We need a lockable front bezel for our 5U rack server: a removable cover with air openings that keeps hands off the hot-swap drives in shared data halls. Figure on 20,000 a year. One technician takes it off from the cold aisle with the server running, without tools and with no more than 20 N of finger force to release it. Give them a hold at both ends. It should push shut with 40 N or less, without touching the release. Locked with its key, it must stay on with 100 N pulling outward at either end, or 100 N forced on the release. A 50 N push from a hand on the middle mustn't dent it.

It goes in a 5U space to EIA-310, so 221.45 mm high at most, between the server's ears. These are 1.5 mm steel, 446 mm apart, and stand 13 mm forward of the server's front, with 10 mm free beyond their inner faces. Each has three slots. On the left they are 25 mm tall, centred at mid height and 61 mm above and below. On the right they are 34 mm tall, centred 84 mm above mid height, at it, and 69 mm below. All start 9.5 mm forward of the server's front; the left ones run back to it, the right ones are 4 mm deep. The cabinet door leaves 30 mm in front of the server. The drives and their air intakes fill the middle 240 x 170 mm: keep that at least 45% open, with nothing solid behind it. The server gives off 750 W and we allow the air a 15 K rise. Keep the bezel under 1 kg, with room for our badge. Any plastic should be UL 94 V-0, and it gets stored at up to 60 °C.

We're a sheet-metal and plastics shop. None of our presses takes a die as big as the whole front, and our moulds have to open straight, without side cores. Assembly is by hand at a bench.

The designer's answer:

## What the ears and the aisle ask for

The ears fix the way in. The right end goes into its slots first, and the left end swings shut and catches. So the right end can have fixed tabs, and only the left end needs moving parts.

The worst loads are 100 N outward at one end, 100 N on the release while locked, and a 50 N hand on the middle. The air is 750 W / (1.2 × 1005 × 15 K) = 41 l/s.

I measure from the middle of the bezel's front: x toward the latch end, y up, z toward the server, whose front is at z = 25 mm.

## A steel skin on a plastic frame

A one-piece plastic bezel would be lighter. To match the bending stiffness of 1 mm steel it needs (210/2.4)^(1/3) = 4.4 times the thickness. That means some 1,700 cored slots with webs 1.25 mm wide and 4.4 mm deep, which a slipped screwdriver could snap. An all-steel bezel needs separate brackets for the latch guides, springs and lock, all fitted by hand.

I split the work. A 1 mm galvanised steel face takes hands and tools. A PC-ABS V-0 frame behind it carries tabs, guides, spring cups and lock sleeve in one moulding.

The face is 444 x 220 mm. Its rim spreads by 1 degree over 14 mm of depth, so it measures 220.5 mm at its highest and 444.5 mm at its widest. That leaves about 0.75 mm to each ear.

## Air through the middle, latch at the side

The slots are 6.2 x 3 mm with rounded ends, 17.3 mm² each, at a pitch of 7.45 x 4.4 mm: 17.3 / 32.8 = 53% open. Some are left out toward the ends and round the badge, so the 240 x 170 mm drive area averages about 50%. If all the air went through there, it would move at 41 l/s / 0.0204 m² = 2 m/s. Two more rows run on over the top edge, which rises toward the server at 24 degrees.

The frame is open from x = -146 to 133 and from y = -89.5 to 102, so nothing stands behind the drive area. Lock and latch sit beyond x = 133.

A window of 28.5 x 207 mm at each end gives the hand its hold. The frame's inner walls run back to z = 25, against the server, and close off the way from the windows to the drives.

## Three hooks on one slider

A lock whose cam enters the ear directly is simpler, but it holds at one height only and needs the key for every opening. Three separate snap arms would have to be released together. One sliding plate with three hooks does that with one finger.

The hooks reach x = 228, which is 5 mm past the ear's inner face, or 5.8 mm if the bezel lies against that ear. The stroke is 6.8 mm, so at least 1 mm is spare. Each hook is square in front, to hold under a pull, and ramped behind at 38 degrees to the closing direction, so the bezel pushes shut. The hooks taper in plan from 23 to 17 mm and find a 25 mm slot even when 4 mm off.

The slider is a V-0 polycarbonate filled with PTFE, because it runs dry on the frame; acetal would too, but isn't V-0. It is 191 mm tall and could jam if guided at its ends. Only the centre line guides it, with 0.15 mm of play a side: a key of the frame in the forked middle hook, and a runner in a slot of the rear cover. Elsewhere it has 0.7 mm.

Two springs of 0.5 mm stainless wire, 6 mm across with 15 coils, have a rate of 70,000 × 0.5⁴ / (8 × 5.5³ × 15) = 0.22 N/mm each. Compressed by 17.4 mm at rest and 24.2 mm at full stroke, the pair gives 7.6 and 10.6 N.

A grey paddle screwed to the slider shows 6.5 mm in the left window, more than the 5.8 mm that the hooks need. Pushed at its very end, 36 mm off centre, friction in the guides, 60 mm apart, raises the force to 10.6 / (1 - 2 × 0.25 × 36 / 60) = 15 N. A slider of the frame's own PC-ABS, with a friction of about 0.4, would need 20 N there, even before the bezel's weight adds its share.

## A lock that can't be forced round

I buy a tubular cam lock, M12 x 1 with two flats and a 90 degree turn. Its cam doesn't hold the bezel; it blocks the slider. Locked, the nose stands 0.4 mm from the slider's edge. The nose is an arc about the lock's axis, so a forced paddle pushes straight at the axis and can't turn the plug. Turned up, it lets the slider in until it meets the cam's hub, 5.6 mm from the axis.

The flats sit in the steel face, which takes the key's torque. The nut pulls face and frame together on a plastic sleeve.

## Holding steel to plastic in the heat

Eight tabs of the face, 12 mm wide, are clinched 15 degrees past square onto sloped seats of the frame. This saves eight screws at the bench.

The plastic grows more than the steel. From the lock to the far end it is 368 mm × 58e-6 × 40 K = 0.85 mm at 60 °C. The frame has 0.5 mm of room all round and 1 mm at that end.

## Where a pull goes

At the latch end a pull runs from the face through its clinches to the frame, then through six lips of the frame to the hooks. The lips stand 0.2 mm from the slider and the cover 0.35 mm, so the lips take it first.

If one hook takes all 100 N, it levers on its two lips: 100 × (1 + 5/8) = 160 N. Each lip is 2 x 5.7 mm in section: 80 N × 2.8 mm / 10.8 mm³ = 21 MPa, against about 50 for PC-ABS. The forked hook's 3 mm plate, without its ribs, sees 100 N × 4.7 mm / 28 mm³ = 17 MPa, against about 45 for the filled polycarbonate. Two clinches alone see 50 N × 2.5 mm / 2 mm³ = 63 MPa, against a yield near 200. One right tab, 32 x 3 mm, sees 100 N × 3.5 mm / 48 mm³ = 7 MPa. The 2 mm wall that carries it sees more, 100 N × 4.5 mm / 21 mm³ = 21 MPa, before its ribs help.

## Making 20,000 without a big die

- **Face:** punched flat on the turret, folded on the brake, then painted. Bends are 0.8 mm inside, and the corners stay open with reliefs. With the top edge, a face has about 1,780 slots, or 36 million a year; the turret's hours for that, and any cluster punches, have yet to be worked out.
- **Frame, slider, paddle:** injection moulded with straight opening. Each lip of the frame has a window in front of it, so no side core is needed. The slider's spring spigots lie on the parting.
- **Cover and cam:** small enough for progressive dies.
- **Springs:** coiled.
- **Bought:** lock with its zinc-headed key, badge of chromed zinc, M12 nut, 2.9 x 9.5 thread-forming screws, M3 cam screw, toothed washer, tape.

## Order at the bench

1. Lay the face in a padded nest, set the frame in, clinch the eight tabs.
2. Screw the paddle to the slider and slip on the springs.
3. Lower the slider 10 mm inward of its place, springs squeezed, and let go: the hooks pass under the lips.
4. Fit lock and nut, then cam, washer and screw. The cam now keeps the hooks in their guides.
5. Screw on the cover. Its 7 mm hole is smaller than the 8 mm washer, so washer and cam can't drop into the server.
6. Stick on the badge, try the bezel in a gauge, tape the key to the face.

## Check against the brief

- **Height 221.45 mm:** met, 220.5.
- **Between the ears, 446 mm:** met, 444.5. The tabs reach 7 mm past the ear's face, or 7.8 with the play taken up, of the 10 allowed.
- **30 mm to the door:** met, 26.8 over the badge, with the key out.
- **45% open, nothing solid behind:** met, about 50%. The pressure loss is to be tested.
- **Release 20 N:** calculated for a friction of 0.25 as 10.6 N at the middle and about 15 at the paddle's end, plus 2 to 3 N of friction from the bezel's weight on the hooks. The finger also presses about 6 mm in front of the springs, which tips the slider and adds 1 N or more. That leaves only about 1 N, so the paddle should be shorter or the springs softer before release, and it is to be tested.
- **Push shut 40 N:** estimated at 15 to 26 N, to be tested.
- **100 N pull at either end:** met by calculation, to be tested.
- **100 N on the locked release:** 4.6 mm of hook stays engaged nominally. With all play and tolerances at their worst I estimate 2.8 mm; to be tested.
- **50 N on the middle:** not shown. I estimate about 70 N, but the stress in the 1.25 mm webs has yet to be calculated, and the face is to be tested. If it falls short, it needs thicker sheet or a rib. This is the weak spot: the grille has no ribs, to keep the air free. Strength goes with thickness squared, so 0.8 mm sheet would fall to about 45 N.
- **Hold at both ends, no tools:** met, with windows 27.5 mm wide inside their collars and 21 mm free beside the paddle.
- **Room for the badge:** met, 18 mm across, beside the lock.
- **1 kg:** met, 0.87.
- **60 °C:** open for the fit of frame in face. Growth takes 0.85 of the 1 mm; the mould's tolerance over 368 mm has to fit in the rest, or the gap must grow.
- **V-0 plastics:** met by the choice of materials. Frame, paddle and slider are V-0 grades; the frame's must be certified down to 1.2 mm, the tips of its ribs. The badge and the key's head are zinc, because the usual ABS isn't V-0; that costs 14 g. The slider's friction, wear and hook strength have to be tested.

The clinches are a trade-off too: a dented face can't be changed without its frame.

design.py (build123d, millimetres) builds the pieces and their assembly, and ends with product, the parts list, where each made piece names the folder of its shop programs. Its other words: bodies: what moves as one, the first standing still; joins: how the copies of a body hold; joints: a tree, each at 0 in the pose drawn; after: joints that move first; holds_by: the pair that keeps a setting, or hand, or load; stops: copies that meet at the end of a range; springs: their two ends; order: each copy with the way it comes from, and how far; show: about six seconds of the product at work; stands: false if it is held, hung or bolted down; mounted: what a wall, door or bench holds; set: formed after fitting; part_of: the larger machine; yearly: how many are made in a year; spec: the ratings, loads, sizes and flows of such a product; tools: tool points with their payload.

FILE: design.py
"""Lockable 5U server front bezel.

Pieces are drawn as they lie in the assembly nest: the front on z = 0, z toward the server,
x toward the latch end, y toward the top.
"""
from copy import deepcopy
from math import cos, radians, sin, tan

from build123d import *
from build123d.topology import SkipClean


# Face
WIDTH, HEIGHT, WAIST = 444, 220, 204
LIFT = 1.2  # the perforated waist lies this far above the middle of the ears
FLARE_X, FLARE = 192, 24  # where an ear starts to fall toward the waist, and its angle
BAND_LEAN = 24  # the top edge slopes up toward the server
DRAFT = 1
SHEET, FACE_DEPTH, FLARE_DEPTH = 1, 14, 8.5  # the grille has no ribs, so the sheet alone bears a hand's push
BEND_R, LEG_R = 0.8, 1
OUTER_R = BEND_R + SHEET
RELIEF, SEAM = 1, 0.25  # the rim is folded from a notched blank, so its corners are open
WINDOW_IN, WINDOW_OUT, WINDOW_H, WINDOW_R = 183, 211.5, 207, 3
WINDOW_BEVEL = (13, 7.5)
FOLD_W, FOLD_L, FOLD_OVER = 12, 2.5, 15  # tabs, clinched over the frame's wall so far past square
FOLD_TOP_X, FOLD_BOTTOM_X, FOLD_Y = 60, 110, 31
# Sides of the rim, from the bottom round the latch end: lean, depth, and tabs from the side's middle
PLAIN, BAND = (DRAFT, FACE_DEPTH, []), (BAND_LEAN, FACE_DEPTH, [-FOLD_TOP_X, FOLD_TOP_X])
END_SIDES = [PLAIN, PLAIN, (DRAFT, FACE_DEPTH, [-FOLD_Y, FOLD_Y]), PLAIN, (BAND_LEAN, FLARE_DEPTH, [])]
SIDES = [*END_SIDES, BAND, *END_SIDES[::-1], (DRAFT, FACE_DEPTH, [-FOLD_BOTTOM_X, FOLD_BOTTOM_X])]

# Vent slots: 46 and 45 to a row in turn, thinning out toward both ends
SLOT_L, SLOT_W, SLOT_END_R = 6.2, 3, 2
SLOT_PITCH, ROW_PITCH, COLUMNS, ROWS, STRIP_ROWS = 7.45, 4.4, 46, 45, 5
FRINGE = [  # the outer places of a row, from the end inward; it repeats every 18 rows
    "#..###.###.#", "..##..######", "...#.#######", "###.###.#.##", ".#.#..######", "#...#.######",
    ".##.##.#.###", "...#.#######", ".##..#####.#", "#..#########", "....##.#####", ".#.#.#######",
    "###.#.##.###", "....########", ".###.##.####", "##.#########", "...#.###.###", "..##.#######"]
EDGE_ROWS = {0: "#.####.###.#", 1: ".###.#######", 2: "..##########",
             42: ".##.##.#####", 43: "#..#.######.", 44: ".##..###.#.."}
LATCH_ROWS = {  # rows that differ at the latch end, round lock and badge
    3: "#.#.###.#.##", 4: "...#..######", 9: "...#########", 18: "...###.###.#", 20: "...#.#.#####",
    21: ".#.......###", 22: "....#....###", 23: "##.......###", 24: ".#..#...####", 25: "...#.##.####",
    27: "...#########", 36: "...###.###.#", 37: "..#..#######", 41: "....#.######", 43: "...#.######."}
BAND_ROWS = {-1: ROW_PITCH, -2: 2 * ROW_PITCH}  # rows on the sloping top edge, and how far they lie past its bend

# Frame
WALL, DEPTH = 2, 25
# The lock clamps face and frame together; from there the warm plastic grows toward the tab end
NEST_GAP, GROWTH = 0.5, 0.5
SEAT, END_FIT, SIDE_FIT = 0.5, 0.4, 2.5  # notches for the tabs: those at the ends set the frame's height in the face
OVERHANG = 0.5  # the collars stand inside the cut edges of the windows
FLOOR = SHEET + WALL
BED = 16  # depth of the window collars, on which the slider lies
OPENING_X, OPENING_Y = (-146, 133), (-89.5, 102)
TOP_RAIL_Z, FOOT_Y = 12, 100  # the top rail is a channel behind the slots of the top edge, on two feet
BAR_Y, BAR_W, BAR_T = 90.5, 5.5, 2.5
TAB_YS, TAB_W, TAB_TIP = (84, 0, -69), 32, 230  # unevenly spaced: the bezel fits one way up
TAB_LEAD, TAB_RIB_Y = (7, 1.5), 11  # the tabs taper, so that the bezel swings on them
BOSS_D, PILOT_D, PILOT_L, CORE_D = 6.4, 2.4, 10, 3.4
GUIDE_X, GUIDE_Y, POST_X, POST_Y = 167, 72, 142, 16
BOSSES = [(x, side * y) for x, y in ((GUIDE_X, GUIDE_Y), (POST_X, POST_Y)) for side in (1, -1)]
RIB, ROOT_R, FRAME_R, CORNER_R = 1.5, 0.6, 1, 4

# Lock, cam and badge
LOCK_X, LOCK_HEAD, LOCK_HEAD_H, LOCK_BEVEL = 147, 16.2, 1.5, 1
LOCK_D, LOCK_FLATS, LOCK_L, LOCK_FIT = 12, 10.5, 16, 0.2  # M12 x 1 with two flats
KEYWAY_D, KEYWAY_POST, KEYWAY_L, KEYWAY_NOTCH = 7.4, 5, 7, 1.6
NUT_Z, NUT_AF, NUT_T = 11.5, 17, 4  # the nut bears on a sleeve of the frame
TAIL, TAIL_R, TAIL_L, TAIL_FIT, TAIL_THREAD = 4.5, 0.8, 1.8, 0.25, 8
CAM_Z, CAM_T, CAM_HUB, CAM_REACH, CAM_PLAY, CAM_TURN = 16.5, 2, 5.6, 12, 0.4, 90
CAM_BACK = CAM_Z + CAM_T
CAM_SCREW, CAM_SCREW_L, WASHER_D, WASHER_T = 3, 8, 8, 0.6
BADGE_X, BADGE_D, BADGE_RIM, BADGE_H = 119, 18, 1, 1.8
PEG_D, PEG_HOLE, PEG_L, PEG_PITCH = 2, 2.4, 2, 10

# Latch
PLAY, SIDE_PLAY, KEY_PLAY = 0.35, 0.7, 0.15  # a side
SLIDER_Z, SLIDER_T = BED + 0.1, 3
SLIDER_BACK = SLIDER_Z + SLIDER_T
SLIDER_IN, SLIDER_OUT, SLIDER_H = LOCK_X + CAM_REACH + CAM_PLAY, 218.1, 191  # hidden but for its arms
RING_IN, RING_H, RING_R = 188, 158, 4
STROKE = round(CAM_REACH + CAM_PLAY - CAM_HUB, 1)
LIP_Z = SLIDER_BACK + 0.2  # closer than the cover, so that the frame's lips take a pull on the hooks
FITTING_SHIFT = 10  # the hooks clear the lips of the frame when the slider is this far in
HOOK_YS, HOOK_W, HOOK_TIP = (61, 0, -61), 23, 228
HOOK_LEAD = (5.5, 3)  # tapered in plan, the hooks find their slots and lift a sagging bezel
RAMP, RAMP_LAND = 38, 1  # degrees off the closing direction; the ramp ends inside the face's skin
NOSE_W, NOSE_RIB, NOSE_IN, NOSE_TOP = 14.6, 2.4, 215.4, DEPTH - 0.4  # two ribs on each hook carry the ramp
# Only the centre line guides sideways: a key of the frame in the middle hook, and a runner in the cover
GUIDE_KEY, RUNNER_X, RUNNER_L, RUNNER_W, RUNNER_H = 4, 166, 2, 2.4, 2
PADDLE_IN, PADDLE_OUT, PADDLE_H, PADDLE_BEVEL = 169, 190, 72, 3
PADDLE_Z = FLOOR + 0.4
PADDLE_SCREWS = [(176, 22), (176, -22)]
SPRING_D, SPRING_WIRE, SPRING_COILS, SPRING_FREE, SPRING_FITTED = 6, 0.5, 15, 42, 24.6
SPRING_YS, SPRING_Z, PAD, SPIGOT_D, SPIGOT_L = (50, -50), SLIDER_Z, (2.5, 6, 3), 4, 13.5
COVER_Z, COVER_T = SLIDER_BACK + PLAY, 1
COVER_IN, COVER_OUT, COVER_H, COVER_R = 136, 183, 158, 3
SCREW_D, SCREW_HEAD, SCREW_L = 2.9, 5.5, 9.5
SCREW_HOLE, CLOSE_HOLE, HEAD_ROOM, CAM_ROOM = 3.4, 3.1, 7.5, 7
COVER_HOLES = [((x, y), CLOSE_HOLE if x == POST_X else SCREW_HOLE) for x, y in BOSSES] + [((LOCK_X, 0), CAM_ROOM)]
COVER_SLOTS = [((x - STROKE / 2, y), STROKE, HEAD_ROOM) for x, y in PADDLE_SCREWS]  # middle, length between centres, width
COVER_SLOTS += [((RUNNER_X - STROKE / 2, 0), STROKE + RUNNER_L + 2, RUNNER_W + 2 * KEY_PLAY)]

# Key, as shipped
KEY_AT, KEY_W, KEY_H, KEY_T, KEY_EYE = (-87, -71), 21, 30, 4, 12
KEY_D, KEY_L = 7, 11
KEY_BORE, KEY_HUB = 5.3, 8
TAPE_AT, TAPE_ANGLE, TAPE_ENDS, TAPE_W, TAPE_T = (-87, -51), 5, (-54, 84), 9, 0.2

STANDING = (Align.CENTER, Align.CENTER, Align.MIN)
SLOPE = tan(radians(DRAFT))


def corners(out):
    """Corners of the face's outline, with each side moved outward by out(its lean). Side k starts at corner k."""
    def quarter(lean, lift):
        ear, waist = HEIGHT / 2 + out(DRAFT), WAIST / 2 + lift + out(lean)
        start = FLARE_X - out(lean) / sin(radians(FLARE))
        return [(start - (HEIGHT / 2 - y) / tan(radians(FLARE)), y) for y in (waist, ear)] + [(WIDTH / 2 + out(DRAFT), ear)]

    half = [(x, -y) for x, y in quarter(DRAFT, -LIFT)] + quarter(BAND_LEAN, LIFT)[::-1]
    return half + [(-x, y) for x, y in half[::-1]]


def rim(z, inset):
    """Corners of the outline at depth z, inset from the face's outer skin."""
    leaning = min(z, FACE_DEPTH)
    return corners(lambda lean: leaning * tan(radians(lean)) + (z - leaning) * SLOPE - inset / cos(radians(lean)))


def pan(inset, front, back=FACE_DEPTH):
    """A block that follows the rim of the face from depth front to back, inset from its skin."""
    plane, plan = Plane.XY.offset(front), rim(front, inset)
    with BuildPart() as form:
        with BuildSketch(plane):
            Polygon(*[(max(x, min(plan)[0] + GROWTH), y) for x, y in plan], align=None)
        extrude(amount=back - front)
        draft(form.faces().filter_by(lambda f: f.center().Y > 0 and abs(f.center().X) < FLARE_X and abs(f.normal_at().Z) < 0.5),
              plane, -BAND_LEAN if front < FACE_DEPTH else -DRAFT)
        draft(form.faces().filter_by(lambda f: abs(f.normal_at().Z) < 1e-3), plane, -DRAFT)
        fillet(form.edges().filter_by(lambda e: e.bounding_box().size.Z > 1), max(CORNER_R - inset, 1))
    return form.part


def past(angle):
    """Where the sheet runs on along y, past a bend that starts on the x axis."""
    return Pos(Z=OUTER_R) * Rot(X=angle) * Pos(Z=-OUTER_R)


def rim_side(k):
    """A flange: the middle of its bend's start, with y outward; the bend's width and angle; the corners of its leg; its tabs."""
    (lean, depth, tabs), ends = SIDES[k], ((k + 1) % len(SIDES), k)
    starts = corners(lambda lean: -OUTER_R * tan(radians(45 - lean / 2)))
    a, b = (Vector(starts[corner]) for corner in ends)
    root, width = Plane((a + b) / 2, x_dir=b - a, z_dir=(0, 0, 1)), (b - a).length - 2 * RELIEF
    length = (depth - OUTER_R * (1 - sin(radians(lean)))) / cos(radians(lean))
    flare = min(abs(b.X - a.X), abs(b.Y - a.Y)) > 1

    def edge(corner, way, y):
        if abs(starts[corner][1]) < (HEIGHT + WAIST) / 4:  # in the flat a flare's leg would overlap the waist's, and is cut back
            return way * (width / 2 - (y * tan(radians(FLARE)) if flare else 0)), y
        mitre = rim((past(90 - lean) * Pos(0, y, SHEET)).position.Z, SHEET)[corner]
        reach = way * root.to_local_coords(Vector(mitre)).X - SEAM
        return way * (min(reach, width / 2) if flare else reach), y  # ears and ends close the corners

    leg = [edge(ends[0], -1, 0), edge(ends[1], 1, 0), edge(ends[1], 1, length), edge(ends[0], -1, length)]
    return root.location, width, 90 - lean, leg, tabs


def leg_plan(leg):
    with BuildSketch() as plan:
        Polygon(*leg, align=None)
        fillet(plan.vertices().group_by(Axis.Y)[-1], LEG_R)
    return plan.face()


def flange(width, angle, plan):
    """A bend that starts on the x axis, and the leg past it."""
    with BuildPart() as bent:
        with BuildSketch(Plane.XZ):
            Rectangle(width, SHEET, align=(Align.CENTER, Align.MIN))
        revolve(axis=Axis((0, 0, OUTER_R), (1, 0, 0)), revolution_arc=angle)
        with BuildSketch(Plane(past(angle))):
            add(plan)
        extrude(amount=SHEET)
    return bent.part


def tab_fold(angle):
    """How far the tab of a flange of this angle is folded."""
    return 180 - angle + FOLD_OVER


def tab_length(angle):
    return radians(tab_fold(angle)) * (BEND_R + SHEET / 2) + FOLD_L


def tab_roots():
    """Where the fold of each tab starts, and its flange's angle."""
    return [(root * past(angle) * Pos(x, leg[-1][1]), angle)
            for root, _, angle, leg, tabs in map(rim_side, range(len(SIDES))) for x in tabs]


def window_corners(side):
    (run, fall), top = WINDOW_BEVEL, WINDOW_H / 2
    half = [(WINDOW_IN, top - fall), (WINDOW_IN + run, top), (WINDOW_OUT, top)]
    outline = half + [(x, -y) for x, y in half[::-1]]
    return [(side * x, y) for x, y in outline[::-side]]


def window(side, grow=0):
    with BuildSketch() as sketch:
        Polygon(*window_corners(side), align=None)
        fillet(sketch.vertices(), WINDOW_R)
        if grow:
            offset(amount=grow)
    return sketch.sketch


def slot_xs(row):
    """Where the slots of a row lie."""
    far = EDGE_ROWS.get(row, FRINGE[row % len(FRINGE)])
    count = COLUMNS - 1 + row % 2
    marks = LATCH_ROWS.get(row, far) + "#" * (count - 2 * len(far)) + far[::-1]
    return [((count - 1) / 2 - k) * SLOT_PITCH for k, mark in enumerate(marks) if mark == "#"]


def row_y(row):
    return LIFT + ((ROWS - 1) / 2 - row) * ROW_PITCH


def drafted(plan, zs, taper=DRAFT):
    """A plan extruded between two depths, narrowing toward the server by taper."""
    plane = Plane.XY.offset(zs[0])
    with BuildPart() as block:
        with BuildSketch(plane):
            add(plan)
        extrude(amount=zs[1] - zs[0])
        draft(block.faces().filter_by(Axis.Z, reverse=True), plane, taper)
    return block.part


def prism(xs, ys, zs, radius=0, taper=DRAFT):
    """A drafted block between the given x, y and z."""
    with BuildSketch() as plan:
        with Locations((sum(xs) / 2, sum(ys) / 2)):
            Rectangle(abs(xs[1] - xs[0]), abs(ys[1] - ys[0]))
        if radius:
            fillet(plan.vertices(), radius)
    return drafted(plan.sketch, zs, taper)


def pilot(depth):
    """A cored hole for a thread-forming screw, its mouth on z = 0."""
    lead = (SCREW_D - PILOT_D) / 2
    return [Solid.make_cone(PILOT_D / 2 - depth * SLOPE / 2, PILOT_D / 2, depth, Plane.XY.offset(-depth)),
            Solid.make_cone(PILOT_D / 2 - lead, SCREW_D / 2, 2 * lead, Plane.XY.offset(-2 * lead))]


def about(middle, width):
    return middle - width / 2, middle + width / 2


def vent_slot():
    with BuildSketch() as slot:
        SlotOverall(SLOT_L, 2 * SLOT_END_R)
        Rectangle(2 * SLOT_L, SLOT_W, mode=Mode.INTERSECT)
    return slot.face()


def lock_hole(grow=0):
    with BuildSketch() as hole:
        Circle((LOCK_D + LOCK_FIT) / 2 + grow)
        Rectangle(LOCK_FLATS + LOCK_FIT + 2 * grow, 2 * LOCK_D, mode=Mode.INTERSECT)
    return hole.face()


def vent_strip(rows):
    """The strip of the front that holds these rows: whole, and with its holes."""
    slot = vent_slot().outer_wire()
    holes = [deepcopy(slot).move(Pos(x, row_y(row))) for row in rows for x in slot_xs(row)]
    if ROWS // 2 in rows:
        holes += [Pos(x, 0) * Wire.make_circle(PEG_HOLE / 2) for x in about(BADGE_X, PEG_PITCH)]
        holes += [Pos(LOCK_X, 0) * lock_hole().outer_wire()]  # the steel's flats take the torque of key and nut
    edge = Pos(0, row_y(sum(rows) / len(rows))) * Wire.make_rect(COLUMNS * SLOT_PITCH, len(rows) * ROW_PITCH)
    return Face(edge), Face(edge, holes)


def make_face_plate(folded=True):
    strips, vents = zip(*[vent_strip(range(row, row + STRIP_ROWS)) for row in range(0, ROWS, STRIP_ROWS)])
    sides, tab = [rim_side(k) for k in range(len(SIDES))], Rectangle(FOLD_W, FOLD_L, align=(Align.CENTER, Align.MIN))
    with BuildPart() as face:
        with BuildSketch():
            Polygon(*[(root * Pos(x, 0)).position for root, width, *_ in sides for x in about(0, -width)], align=None)
            add([window(1), window(-1)], mode=Mode.SUBTRACT)
        extrude(amount=SHEET)
        add([root * flange(width, angle, leg_plan(leg)) for root, width, angle, leg, _ in sides])
        for root, angle in tab_roots():
            with Locations(root):
                if folded:
                    add(flange(FOLD_W, tab_fold(angle), tab))
                else:
                    Box(FOLD_W, tab_length(angle), SHEET, align=(Align.CENTER, Align.MIN, Align.MIN))
        root, _, angle, *_ = sides[SIDES.index(BAND)]
        with BuildSketch(Plane(root * past(angle))):
            with Locations([(x, y) for row, y in BAND_ROWS.items() for x in slot_xs(row)]):
                add(vent_slot())
        extrude(amount=SHEET, mode=Mode.SUBTRACT)
        extrude(list(strips), amount=SHEET, dir=(0, 0, 1), mode=Mode.SUBTRACT)
        with SkipClean():  # the perforated strips take the place of the plain ones
            extrude(list(vents), amount=SHEET, dir=(0, 0, 1), clean=False)
    return face.part


def wedge(section, width):
    """A section in x and z, extruded along y."""
    with BuildPart() as bar:
        with BuildSketch(Plane.XZ):
            Polygon(*section, align=None)
        extrude(amount=width / 2, both=True)
    return bar.part


def tab_notch(fit):
    """Room for a folded tab, about the axis of its fold, with x inward. The tab bears on the slope; the flat clears the fold."""
    slope, reach = tan(radians(FOLD_OVER)), FOLD_L + BEND_R
    crest = BEND_R / cos(radians(FOLD_OVER))
    seat = [(-WALL, -WALL), (2 * reach, -WALL), (2 * reach, crest - 2 * reach * slope), ((crest - SEAT) / slope, SEAT), (-WALL, SEAT)]
    return prism((-SHEET, reach), about(0, FOLD_W + fit), (-SHEET, DEPTH - FACE_DEPTH + SHEET), taper=-DRAFT) - wedge(seat, 2 * FOLD_W)


def frame_outside():
    """The frame before it is cored out from behind."""
    skin, wing = SHEET + NEST_GAP, HOOK_W / 2 + SIDE_PLAY + LIP_Z * SLOPE
    with BuildPart() as body:
        add(pan(skin, SHEET))
        fillet(body.edges().group_by(Axis.Z)[0], FRAME_R)
        add(pan(skin, FACE_DEPTH, DEPTH))
        feet = [body.part & prism(about(x, RIB), (FOOT_Y, HEIGHT), (0, DEPTH), taper=-DRAFT / 2) for x in (FOLD_TOP_X, -FOLD_TOP_X)]
        add(prism(OPENING_X, OPENING_Y, (0, DEPTH), CORNER_R), mode=Mode.SUBTRACT)
        add(prism(OPENING_X, (0, HEIGHT), (0, TOP_RAIL_Z)), mode=Mode.SUBTRACT)
        add(feet)  # the tabs of the top edge clinch the rail down on these
        for side in (1, -1):
            extrude(window(side, -OVERHANG), amount=BED, taper=DRAFT, mode=Mode.SUBTRACT)
            for y in (BAR_Y, -BAR_Y):  # cross bars
                add(prism((side * (WINDOW_IN - 1), side * (WINDOW_OUT + 1)), about(y, BAR_W), (BED - BAR_T, BED), taper=-DRAFT))
            for y in HOOK_YS:  # ways for the edges of the hooks, each under a lip
                add(prism((SLIDER_OUT - 1, HOOK_TIP), (y + side * NOSE_W / 2, y + side * wing), (0, LIP_Z)), mode=Mode.SUBTRACT)
        for y in TAB_YS:  # fixed tabs, for the right rack ear
            add(prism((-TAB_TIP, 1 - SLIDER_OUT), about(y, TAB_W), (SLIDER_Z, DEPTH), 1, -DRAFT))
        extrude(Pos(LOCK_X, 0) * lock_hole(NUT_Z * SLOPE / 2), amount=NUT_Z, taper=DRAFT / 2, mode=Mode.SUBTRACT)
        with BuildSketch():
            with Locations(BOSSES):
                Circle(CORE_D / 2)
        extrude(amount=COVER_Z - PILOT_L, taper=DRAFT, mode=Mode.SUBTRACT)
    return body.part

def make_frame():
    inset, cheek, inner = SHEET + NEST_GAP + WALL, SPRING_D / 2 + PLAY + RIB / 2, OPENING_X[1] + 1
    around = (OPENING_X[0] - WALL, OPENING_X[1] + WALL)
    # Ribs from the inner wall brace the lock's sleeve and the bosses, and cup the springs.
    ribs = [((inner, end), side * y, top) for side in (1, -1) for y, end, top in (
        (LOCK_D / 3, LOCK_X - LOCK_D / 2, NUT_Z - 1), (POST_Y, POST_X, BED), (GUIDE_Y, WINDOW_IN, BED))]
    ribs += [((inner, SLIDER_IN + PAD[0]), y, SPRING_Z - SPRING_D / 2 - PLAY) for y in SPRING_YS]
    ribs += [((inner, SLIDER_IN - FITTING_SHIFT - 1), y + dy, SLIDER_BACK) for y in SPRING_YS for dy in (cheek, -cheek)]
    ribs += [((-WIDTH / 2, -WINDOW_OUT), y + dy, BED - 0.5) for y in TAB_YS for dy in (TAB_RIB_Y, -TAB_RIB_Y)]  # in front of the fixed tabs' roots
    with BuildPart() as hollow:
        add([pan(inset, FLOOR), pan(inset, FACE_DEPTH, DEPTH)])
        add(prism(around, (OPENING_Y[0] - WALL, OPENING_Y[1] + WALL), (0, DEPTH), CORNER_R + WALL), mode=Mode.SUBTRACT)
        add(prism(around, (0, HEIGHT), (0, TOP_RAIL_Z + WALL)), mode=Mode.SUBTRACT)
        for side in (1, -1):  # window collars
            extrude(window(side, WALL - OVERHANG), amount=BED, taper=DRAFT, mode=Mode.SUBTRACT)
        with BuildSketch():
            with Locations(BOSSES):
                Circle(BOSS_D / 2)
        extrude(amount=COVER_Z, taper=DRAFT / 2, mode=Mode.SUBTRACT)
        with BuildSketch():  # sleeve for the lock
            with Locations((LOCK_X, 0)):
                Circle(LOCK_D / 2 + WALL + NUT_Z * SLOPE)
        extrude(amount=NUT_Z, taper=DRAFT / 2, mode=Mode.SUBTRACT)
        fillet(hollow.edges().group_by(Axis.Z)[0], ROOT_R)
        add(prism(about(WINDOW_IN, 4 * WALL), about(0, PADDLE_H + 2), (FLOOR, BED), taper=-DRAFT))  # way for the paddle
        for xs, y, top in ribs:
            add(prism(xs, about(y, RIB), (FLOOR, top), taper=DRAFT / 2), mode=Mode.SUBTRACT)
    (run, fall), way = TAB_LEAD, NOSE_W / 2 + SIDE_PLAY
    lead = wedge([(run - TAB_TIP, SLIDER_BACK), (-run - TAB_TIP, SLIDER_BACK), (-run - TAB_TIP, SLIDER_BACK - 2 * fall)], TAB_W + 1)
    with BuildPart() as frame:
        add(frame_outside())
        add(hollow.part, mode=Mode.SUBTRACT)
        for y in TAB_YS:
            add(prism((-TAB_TIP - 1, 2 - SLIDER_OUT), about(y, TAB_W + 1), (SLIDER_BACK, DEPTH), taper=-DRAFT), mode=Mode.SUBTRACT)
            add(Pos(0, y) * lead, mode=Mode.SUBTRACT)
        for y in HOOK_YS:  # the noses run between the lips, on a sill; the middle one straddles the guide key
            for ys in [about(y, 2 * way)] if y else [(GUIDE_KEY / 2, way), (-GUIDE_KEY / 2, -way)]:
                add(prism((SLIDER_OUT - 1, HOOK_TIP), ys, (BED, DEPTH), taper=-DRAFT), mode=Mode.SUBTRACT)
        for root, angle in tab_roots():
            fit = END_FIT if abs(root.position.X) > WINDOW_OUT else SIDE_FIT
            add(root * Pos(Z=OUTER_R) * Rot(X=-angle) * Rot(Z=-90) * tab_notch(fit), mode=Mode.SUBTRACT)
        with Locations([(x, y, COVER_Z) for x, y in BOSSES]):
            add(pilot(PILOT_L), mode=Mode.SUBTRACT)
    return frame.part


def make_slider():
    boss, (run, fall), rise = BOSS_D - SLIDER_Z * SLOPE, HOOK_LEAD, DEPTH - SLIDER_Z - RAMP_LAND
    hook = [(SLIDER_OUT - 1, -HOOK_W / 2), (HOOK_TIP - run, -HOOK_W / 2), (HOOK_TIP, fall - HOOK_W / 2)]
    ramp = [(HOOK_TIP, SLIDER_Z + RAMP_LAND), (HOOK_TIP, DEPTH), (HOOK_TIP - rise * tan(radians(RAMP)), DEPTH)]
    with BuildPart() as slider:
        with BuildSketch(Plane.XY.offset(SLIDER_Z)):
            with Locations(((SLIDER_IN + SLIDER_OUT) / 2, 0)):
                RectangleRounded(SLIDER_OUT - SLIDER_IN, SLIDER_H, 2)
            with Locations([(0, y) for y in HOOK_YS]):
                Polygon(*hook, *[(x, -y) for x, y in hook[::-1]], align=None)
            with Locations((HOOK_TIP, 0)):
                RectangleRounded(2 * (HOOK_TIP - SLIDER_OUT), GUIDE_KEY + 2 * KEY_PLAY, 0.5, mode=Mode.SUBTRACT)
            with Locations(((RING_IN + WINDOW_OUT - OVERHANG) / 2, 0)):
                RectangleRounded(WINDOW_OUT - OVERHANG - RING_IN, RING_H, RING_R, mode=Mode.SUBTRACT)
            with Locations([(GUIDE_X + (FITTING_SHIFT + PLAY) / 2, y) for y in (GUIDE_Y, -GUIDE_Y)]):  # their inner ends are the rest stop
                RectangleRounded(FITTING_SHIFT + PLAY + boss, boss + 2 * SIDE_PLAY, boss / 2 - 0.5, mode=Mode.SUBTRACT)
            with Locations(PADDLE_SCREWS):
                Circle(SCREW_HOLE / 2, mode=Mode.SUBTRACT)
        extrude(amount=SLIDER_T)
        add(prism((NOSE_IN, NOSE_IN + NOSE_RIB), about(0, SLIDER_H - 2 * RING_R), (SLIDER_BACK, NOSE_TOP)))  # spine of the hooks' bar
        for y in HOOK_YS:
            for middle in about(y, NOSE_W - NOSE_RIB):
                add(prism((NOSE_IN, HOOK_TIP), about(middle, NOSE_RIB), (SLIDER_BACK, NOSE_TOP)))
        add(wedge(ramp, SLIDER_H), mode=Mode.SUBTRACT)
        with BuildSketch(Plane.XY.offset(SLIDER_BACK)):
            with Locations((RUNNER_X, 0)):
                SlotCenterToCenter(RUNNER_L, RUNNER_W)
        extrude(amount=RUNNER_H, taper=DRAFT)
        with BuildSketch(Plane.XY.offset(SLIDER_Z)):  # pads for the springs
            with Locations([(SLIDER_IN + PAD[0] / 2, y) for y in SPRING_YS]):
                Rectangle(*PAD[:2])
        extrude(amount=-PAD[2], taper=DRAFT)
        with BuildSketch(Plane.YZ.offset(SLIDER_IN + PAD[0] / 2)):  # spigots, which keep the springs on the slider
            with Locations([(y, SPRING_Z) for y in SPRING_YS]):
                Circle(SPIGOT_D / 2)
        extrude(amount=-SPIGOT_L - PAD[0] / 2)
        chamfer(slider.edges().group_by(Axis.X)[0], 0.8)
    return slider.part


def paddle_plan(inset):
    with BuildSketch() as plan:
        with Locations(((PADDLE_IN + PADDLE_OUT) / 2, 0)):
            Rectangle(PADDLE_OUT - PADDLE_IN - 2 * inset, PADDLE_H - 2 * inset)
        chamfer(plan.vertices(), PADDLE_BEVEL - inset / 2)
        fillet(plan.vertices(), 3 - inset)
    return plan.sketch


def paddle_outside():
    with BuildPart() as body:
        add(drafted(paddle_plan(0), (PADDLE_Z, SLIDER_Z), -DRAFT))
        fillet(body.edges().group_by(Axis.Z)[0], 1)
    return body.part


def make_paddle():
    floor = PADDLE_Z + WALL
    with BuildPart() as paddle:
        add(paddle_outside())
        add(drafted(paddle_plan(WALL), (floor, SLIDER_Z), -DRAFT), mode=Mode.SUBTRACT)
        with BuildSketch(Plane.XY.offset(floor)):
            with Locations(PADDLE_SCREWS):
                Circle(BOSS_D / 2)
        extrude(amount=SLIDER_Z - floor, taper=DRAFT)
        fillet(paddle.edges().filter_by_position(Axis.Z, floor - 0.01, floor + 0.01), ROOT_R)
        with Locations([(x, y, SLIDER_Z) for x, y in PADDLE_SCREWS]):
            add(pilot(SLIDER_Z - floor), mode=Mode.SUBTRACT)
    return paddle.part


def make_cover():
    with BuildPart() as cover:
        with BuildSketch():
            with Locations(((COVER_IN + COVER_OUT) / 2, 0)):
                RectangleRounded(COVER_OUT - COVER_IN, COVER_H, COVER_R)
            for middle, d in COVER_HOLES:
                with Locations(middle):
                    Circle(d / 2, mode=Mode.SUBTRACT)
            for middle, length, width in COVER_SLOTS:
                with Locations(middle):
                    SlotCenterToCenter(length, width, mode=Mode.SUBTRACT)
        extrude(amount=COVER_T)
    return cover.part


def make_cam():
    """The nose is an arc about the lock's axis, so the slider can't turn it."""
    with BuildPart() as cam:
        with BuildSketch() as plan:
            Circle(CAM_REACH)
            Rectangle(2 * CAM_REACH, 2 * CAM_HUB, align=(Align.MIN, Align.CENTER), mode=Mode.INTERSECT)
            fillet(plan.vertices().filter_by(lambda v: v.X > 1 and abs(v.Y) > 1), CAM_T)
            Circle(CAM_HUB)
            RectangleRounded(TAIL + TAIL_FIT, TAIL + TAIL_FIT, TAIL_R, mode=Mode.SUBTRACT)
        extrude(amount=CAM_T)
    return cam.part


def make_badge():
    with BuildPart() as badge:
        with BuildSketch(Plane.XZ):
            with BuildLine():
                edge = (BADGE_D / 2 - BADGE_RIM * SLOPE, -BADGE_RIM)
                Polyline((0, -BADGE_H), (0, 0), (BADGE_D / 2, 0), edge)
                TangentArc((0, -BADGE_H), edge, tangent=(1, 0))
            make_face()
        revolve(axis=Axis.Z)
        with GridLocations(PEG_PITCH, 0, 2, 1):
            Cylinder(PEG_D / 2, PEG_L, align=STANDING)
    return badge.part


def make_spring():
    with BuildPart() as spring:
        Cylinder(SPRING_D / 2, SPRING_FITTED, align=STANDING)
        Cylinder(SPRING_D / 2 - SPRING_WIRE, SPRING_FITTED, align=STANDING, mode=Mode.SUBTRACT)
    return spring.part


def make_lock_barrel():
    """The head bears on z = 0."""
    with BuildPart() as barrel:
        Cylinder(LOCK_D / 2, LOCK_L, align=STANDING)
        Box(LOCK_FLATS, LOCK_D, LOCK_L, align=STANDING, mode=Mode.INTERSECT)
        with Locations((0, 0, -LOCK_HEAD_H)):
            Cylinder(LOCK_HEAD / 2, LOCK_HEAD_H, align=STANDING)
            chamfer(barrel.edges().group_by(Axis.Z)[0], LOCK_BEVEL)
            Cylinder(KEYWAY_D / 2, LOCK_HEAD_H + LOCK_L, align=STANDING, mode=Mode.SUBTRACT)
        with Locations((0, KEYWAY_D / 2, -LOCK_HEAD_H)):  # notch for the key's lug
            Box(KEYWAY_NOTCH, 2.4, KEYWAY_L, align=STANDING, mode=Mode.SUBTRACT)
        with Locations((KEYWAY_D / 2, 0, -LOCK_HEAD_H)):  # index mark
            Box(2.4, 0.8, 0.4, align=STANDING, mode=Mode.SUBTRACT)
    return barrel.part


def make_lock_plug():
    with BuildPart() as plug:
        with Locations((0, 0, -LOCK_HEAD_H)):
            Cylinder(KEYWAY_POST / 2, KEYWAY_L, align=STANDING)
        with Locations((0, KEYWAY_POST / 2, -LOCK_HEAD_H)):  # groove by which the key turns it
            Box(KEYWAY_NOTCH, 1.6, KEYWAY_L, align=STANDING, mode=Mode.SUBTRACT)
        with Locations((0, 0, KEYWAY_L - LOCK_HEAD_H)):
            Cylinder(KEYWAY_D / 2 - 0.05, CAM_Z - KEYWAY_L + LOCK_HEAD_H, align=STANDING)
        with BuildSketch(Plane.XY.offset(CAM_Z)):
            RectangleRounded(TAIL, TAIL, TAIL_R)
        extrude(amount=TAIL_L)
        with Locations((0, 0, CAM_Z + TAIL_L)):
            Hole(CAM_SCREW / 2, TAIL_THREAD)
    return plug.part


def make_lock_nut():
    with BuildPart() as nut:
        with BuildSketch():
            RegularPolygon(NUT_AF / 2, 6, major_radius=False)
            Circle(LOCK_D / 2, mode=Mode.SUBTRACT)
        extrude(amount=NUT_T)
    return nut.part


def make_washer():
    with BuildPart() as washer:
        with BuildSketch():
            Circle(WASHER_D / 2)
            Circle(CAM_SCREW / 2 + 0.05, mode=Mode.SUBTRACT)
            with PolarLocations(WASHER_D / 2, 9):
                Rectangle(1.2, 0.3, mode=Mode.SUBTRACT)
        extrude(amount=WASHER_T)
    return washer.part


def make_screw(d, length, head_d, point):
    """A pan head screw; the head bears on z = 0."""
    with BuildPart() as screw:
        Cylinder(head_d / 2, 2.4, align=STANDING)
        fillet(screw.edges().group_by(Axis.Z)[-1], 1.1)
        with Locations((0, 0, 2.4)), PolarLocations(0, 2, angular_range=180):
            Box(3, 0.7, 2.6, mode=Mode.SUBTRACT)
        with Locations((0, 0, -length)):
            Cylinder(d / 2, length, align=STANDING)
        chamfer(screw.edges().group_by(Axis.Z)[0], point)
    return screw.part


def make_key_tube():
    """It points down from the head, along -y."""
    with BuildPart() as tube:
        with BuildSketch(Plane.XZ):
            Circle(KEY_D / 2)
        extrude(amount=KEY_L)
        with BuildSketch(Plane.XZ.offset(KEY_L)):
            Circle(KEY_BORE / 2)
            with PolarLocations(KEY_D / 2, 4, start_angle=45):  # cuts for the pins
                Circle(0.5)
        extrude(amount=-KEYWAY_L, mode=Mode.SUBTRACT)
        with Locations((0, 1 - KEY_L, 0.3 - KEY_D / 2)):  # lug, inside and out
            Box(KEYWAY_NOTCH - 0.2, 2, 2.4)
    return tube.part


def make_key_head():
    with BuildPart() as head:
        with BuildSketch() as plan:
            Rectangle(KEY_W, KEY_H, align=(Align.CENTER, Align.MIN))
            fillet(plan.vertices().group_by(Axis.Y)[-1], KEY_W / 2 - 1)
            fillet(plan.vertices().group_by(Axis.Y)[0], 2)
            with Locations((0, KEY_H - KEY_EYE / 2 - 2)):
                Circle(KEY_EYE / 2, mode=Mode.SUBTRACT)
        extrude(amount=KEY_T / 2, both=True)
        with BuildSketch(Plane.XZ):
            Circle(KEY_HUB / 2)
        extrude(amount=-KEY_HUB)
    return head.part


def make_tape():
    """It runs along x, over the key's head."""
    over, top, foot = (KEY_HUB + KEY_T) / 2, KEY_W / 2 + 1, KEY_W + 4
    under = [(TAPE_ENDS[0], 0), (-foot, 0), (-top, -over), (top, -over), (foot, 0), (TAPE_ENDS[1], 0)]
    with BuildPart() as tape:
        with BuildSketch(Plane.XZ):
            Polygon(*under, *[(x, z - TAPE_T) for x, z in under[::-1]], align=None)
        extrude(amount=TAPE_W / 2, both=True)
    return tape.part


MIDDLE = HEIGHT / 2 + FACE_DEPTH * SLOPE
UPRIGHT = Plane(origin=(0, 0, MIDDLE), x_dir=(-1, 0, 0), z_dir=(0, 1, 0)).location


def at(x=0, y=0, z=0):
    """A place of the nest, in the upright bezel."""
    return UPRIGHT * Pos(x, y, z)


def point(x, y, z):
    return list(at(x, y, z).position)


if __name__ == "__main__":
    screw, spring = make_screw(SCREW_D, SCREW_L, SCREW_HEAD, 1.1), make_spring()
    assembly = Compound(children=[
        at() * make_face_plate(),  # Face plate-1
        at() * make_frame(),  # Frame-1
        at() * make_slider(),  # Slider-1
        at() * make_paddle(),  # Paddle-1
        *[at(SLIDER_IN, y, SPRING_Z) * Rot(Y=-90) * spring for y in SPRING_YS],  # Spring
        at(z=COVER_Z) * make_cover(),  # Latch cover-1
        *[at(x, y, COVER_Z + COVER_T) * screw for x, y in BOSSES],  # Cover screw
        *[at(x, y, SLIDER_BACK) * screw for x, y in PADDLE_SCREWS],  # Paddle screw
        at(LOCK_X) * make_lock_barrel(),  # Lock barrel-1
        at(LOCK_X) * make_lock_plug(),  # Lock plug-1
        at(LOCK_X, 0, NUT_Z) * make_lock_nut(),  # Lock nut-1
        at(LOCK_X, 0, CAM_Z) * make_cam(),  # Cam-1
        at(LOCK_X, 0, CAM_BACK) * make_washer(),  # Toothed washer-1
        at(LOCK_X, 0, CAM_BACK + WASHER_T) * make_screw(CAM_SCREW, CAM_SCREW_L, 5.6, 0.35),  # Cam screw-1
        at(BADGE_X) * make_badge(),  # Badge-1
        at(*KEY_AT, -KEY_HUB / 2) * make_key_head(),  # Key head-1
        at(*KEY_AT, -KEY_HUB / 2) * make_key_tube(),  # Key tube-1
        at(*TAPE_AT) * Rot(Z=TAPE_ANGLE) * make_tape(),  # Shipping tape-1
    ])

LOCK = "tubular cam lock M12 x 16, 90 deg, without cam"
KEY = "tubular key 7 mm with zinc head, cut to the lock"
TAIL_END = CAM_Z + TAIL_L
FRONT, BEHIND, INWARD = [0, -1, 0], [0, 1, 0], [1, 0, 0]
COVER_SCREWS = [f"Cover screw-{k + 1}" for k in range(len(BOSSES))]

product = {
    "name": "Lockable 5U server front bezel",
    "yearly": 20000,
    "part_of": "5U rack server",
    "stands": False,
    "mounted": ["Frame-1"],  # the rack ears hold the frame's tabs at one end and the slider's hooks at the other
    "pieces": {
        "Face plate": {"folder": "face_plate", "material": "galvanised steel DX51D", "finish": "silver paint", "set": True},
        "Frame": {"folder": "frame", "material": "PC-ABS V0", "finish": "black plastic"},
        "Slider": {"folder": "slider", "material": "polycarbonate (PC) V0 with PTFE", "finish": "black plastic"},
        "Paddle": {"folder": "paddle", "material": "PC-ABS V0", "finish": "#85878a plastic"},
        "Spring": {"folder": "spring", "material": "stainless steel 304", "finish": "stainless steel"},
        "Latch cover": {"folder": "cover", "material": "galvanised steel DX51D", "finish": "zinc steel"},
        "Cam": {"folder": "cam", "material": "steel DC01", "finish": "zinc steel"},
        "Badge": {"bought": f"chromed zinc badge {BADGE_D} mm with two pegs", "material": "zinc die-cast", "finish": "chrome", "grams": 2.5},
        "Cover screw": {"bought": f"TAPPING {SCREW_D}x{SCREW_L}"},
        "Paddle screw": {"bought": f"TAPPING {SCREW_D}x{SCREW_L}"},
        "Cam screw": {"bought": f"ISO7045 M{CAM_SCREW}x{CAM_SCREW_L}"},
        "Toothed washer": {"bought": "toothed contact washer NF E 25-511 M3, 3.1 x 8 x 0.6", "material": "spring steel", "finish": "zinc steel", "grams": 0.2},
        "Lock barrel": {"bought": LOCK, "material": "zinc die-cast", "finish": "chrome", "grams": 8,
                        "threads": [{"male": True, "d": LOCK_D, "pitch": 1, "from": [0, 0, 0], "to": [0, 0, LOCK_L]}]},
        "Lock plug": {"bought": LOCK, "material": "zinc die-cast", "finish": "chrome", "grams": 4,
                      "threads": [{"male": False, "d": CAM_SCREW, "pitch": 0.5, "from": [0, 0, TAIL_END], "to": [0, 0, TAIL_END - TAIL_THREAD]}]},
        "Lock nut": {"bought": "thin panel nut M12x1, hexagon 17, 4 thick, brass", "material": "brass", "finish": "nickel", "grams": 4.7,
                     "threads": [{"male": False, "d": LOCK_D, "pitch": 1, "from": [0, 0, 0], "to": [0, 0, NUT_T]}]},
        "Key head": {"bought": KEY, "material": "zinc die-cast", "finish": "nickel", "grams": 14},
        "Key tube": {"bought": KEY, "material": "steel", "finish": "nickel", "grams": 3},
        "Shipping tape": {"bought": "paper masking tape 9 mm", "material": "paper", "finish": "#b9b56e paint", "grams": 0.2},
    },
    "bodies": {
        "bezel": ["Face plate-1", "Frame-1"],
        "slider": ["Slider-1", "Paddle-1", "Paddle screw-1", "Paddle screw-2"],
        "plug": ["Lock plug-1", "Cam-1", "Toothed washer-1", "Cam screw-1"],
    },
    "joins": [["Face plate-1", "Frame-1", "stake"],  # eight tabs are clinched over the frame, not upset
              ["Badge-1", "Face plate-1", "glue"],
              ["Shipping tape-1", "Face plate-1", "glue"], ["Shipping tape-1", "Key head-1", "glue"]],
    "joints": [
        {"name": "lock", "type": "hinge", "on": "bezel", "moves": "plug", "at": point(LOCK_X, 0, 0), "axis": BEHIND,
         "range": [0, CAM_TURN], "holds_by": ["Lock plug-1", "Lock barrel-1"]},  # by the lock's own pins and stops
        {"name": "latch", "type": "slide", "on": "bezel", "moves": "slider", "at": point(PADDLE_OUT, 0, SLIDER_Z), "axis": INWARD,
         "range": [0, STROKE], "after": {"lock": CAM_TURN}},
    ],
    "stops": [{"joint": "latch", "at": 0, "between": ["Slider-1", "Frame-1"]},
              {"joint": "latch", "at": STROKE, "between": ["Slider-1", "Cam-1"]}],
    "springs": [{"copy": f"Spring-{k + 1}", "from": ["slider", point(SLIDER_IN, y, SPRING_Z)],
                 "to": ["bezel", point(SLIDER_IN - SPRING_FITTED, y, SPRING_Z)]} for k, y in enumerate(SPRING_YS)],
    "order": [
        {"put": ["Face plate-1"]},
        {"put": ["Frame-1"], "from": BEHIND, "travel": 30},
        {"group": "latch", "steps": [
            {"put": ["Slider-1"]},
            {"put": ["Paddle-1"], "from": FRONT, "travel": 20},
            {"put": ["Paddle screw-1", "Paddle screw-2"], "from": BEHIND, "travel": 20},
            {"put": ["Spring-1", "Spring-2"], "from": INWARD, "travel": 15}]},
        {"put": ["@latch"], "path": [[FITTING_SHIFT, 0, 0], [0, 30, 0]]},  # the springs are squeezed against the frame's inner wall
        {"put": ["Lock barrel-1", "Lock plug-1"], "from": FRONT, "travel": 25},
        {"put": ["Lock nut-1"], "from": BEHIND, "travel": 25},
        {"put": ["Cam-1"], "from": BEHIND, "travel": 15},
        {"put": ["Toothed washer-1"], "from": BEHIND, "travel": 15},
        {"put": ["Cam screw-1"], "from": BEHIND, "travel": 20},
        {"put": ["Latch cover-1"], "from": BEHIND, "travel": 15},
        {"put": COVER_SCREWS, "from": BEHIND, "travel": 20},
        {"put": ["Badge-1"], "from": FRONT, "travel": 15},
        {"put": ["Key head-1", "Key tube-1"], "from": FRONT, "travel": 15},
        {"put": ["Shipping tape-1"], "from": FRONT, "travel": 15},
    ],
    "show": [{"move": {"lock": CAM_TURN}, "seconds": 1.2}, {"move": {"latch": STROKE}, "seconds": 1},
             {"move": {"latch": 0}, "seconds": 0.6}, {"move": {"latch": STROKE}, "seconds": 1},
             {"move": {"latch": 0}, "seconds": 0.6}, {"move": {"lock": 0}, "seconds": 1.2}],

    "spec": {
        "size": [HOOK_TIP + TAB_TIP, None, HEIGHT], "grams": 870, "watts": 0,
        "mates": [],  # tabs and hooks fit the server maker's own rack ears
        # Not one straight pull: unlock, press the paddle, swing that end out by its window, then draw the tabs out
        "swap": {"pull": FRONT, "grip": "Face plate-1", "release": "latch", "tools": False},
        "air": {"in": FRONT, "watts": 750, "rise": 15},  # the server's heat
        "work": [{"drive": "latch", "by": "finger", "out": "latch", "travel": STROKE}],
        "loads": [{"on": "Slider-1", "newtons": 100, "way": BEHIND, "at": point(HOOK_TIP - 2, 0, SLIDER_Z)},
                  {"on": "Face plate-1", "newtons": 100, "way": FRONT, "at": point(WINDOW_OUT + 5, 0, 0)},
                  {"on": "Paddle-1", "newtons": 100, "way": INWARD, "at": point(PADDLE_OUT, 0, BED / 2)}],
    },
}
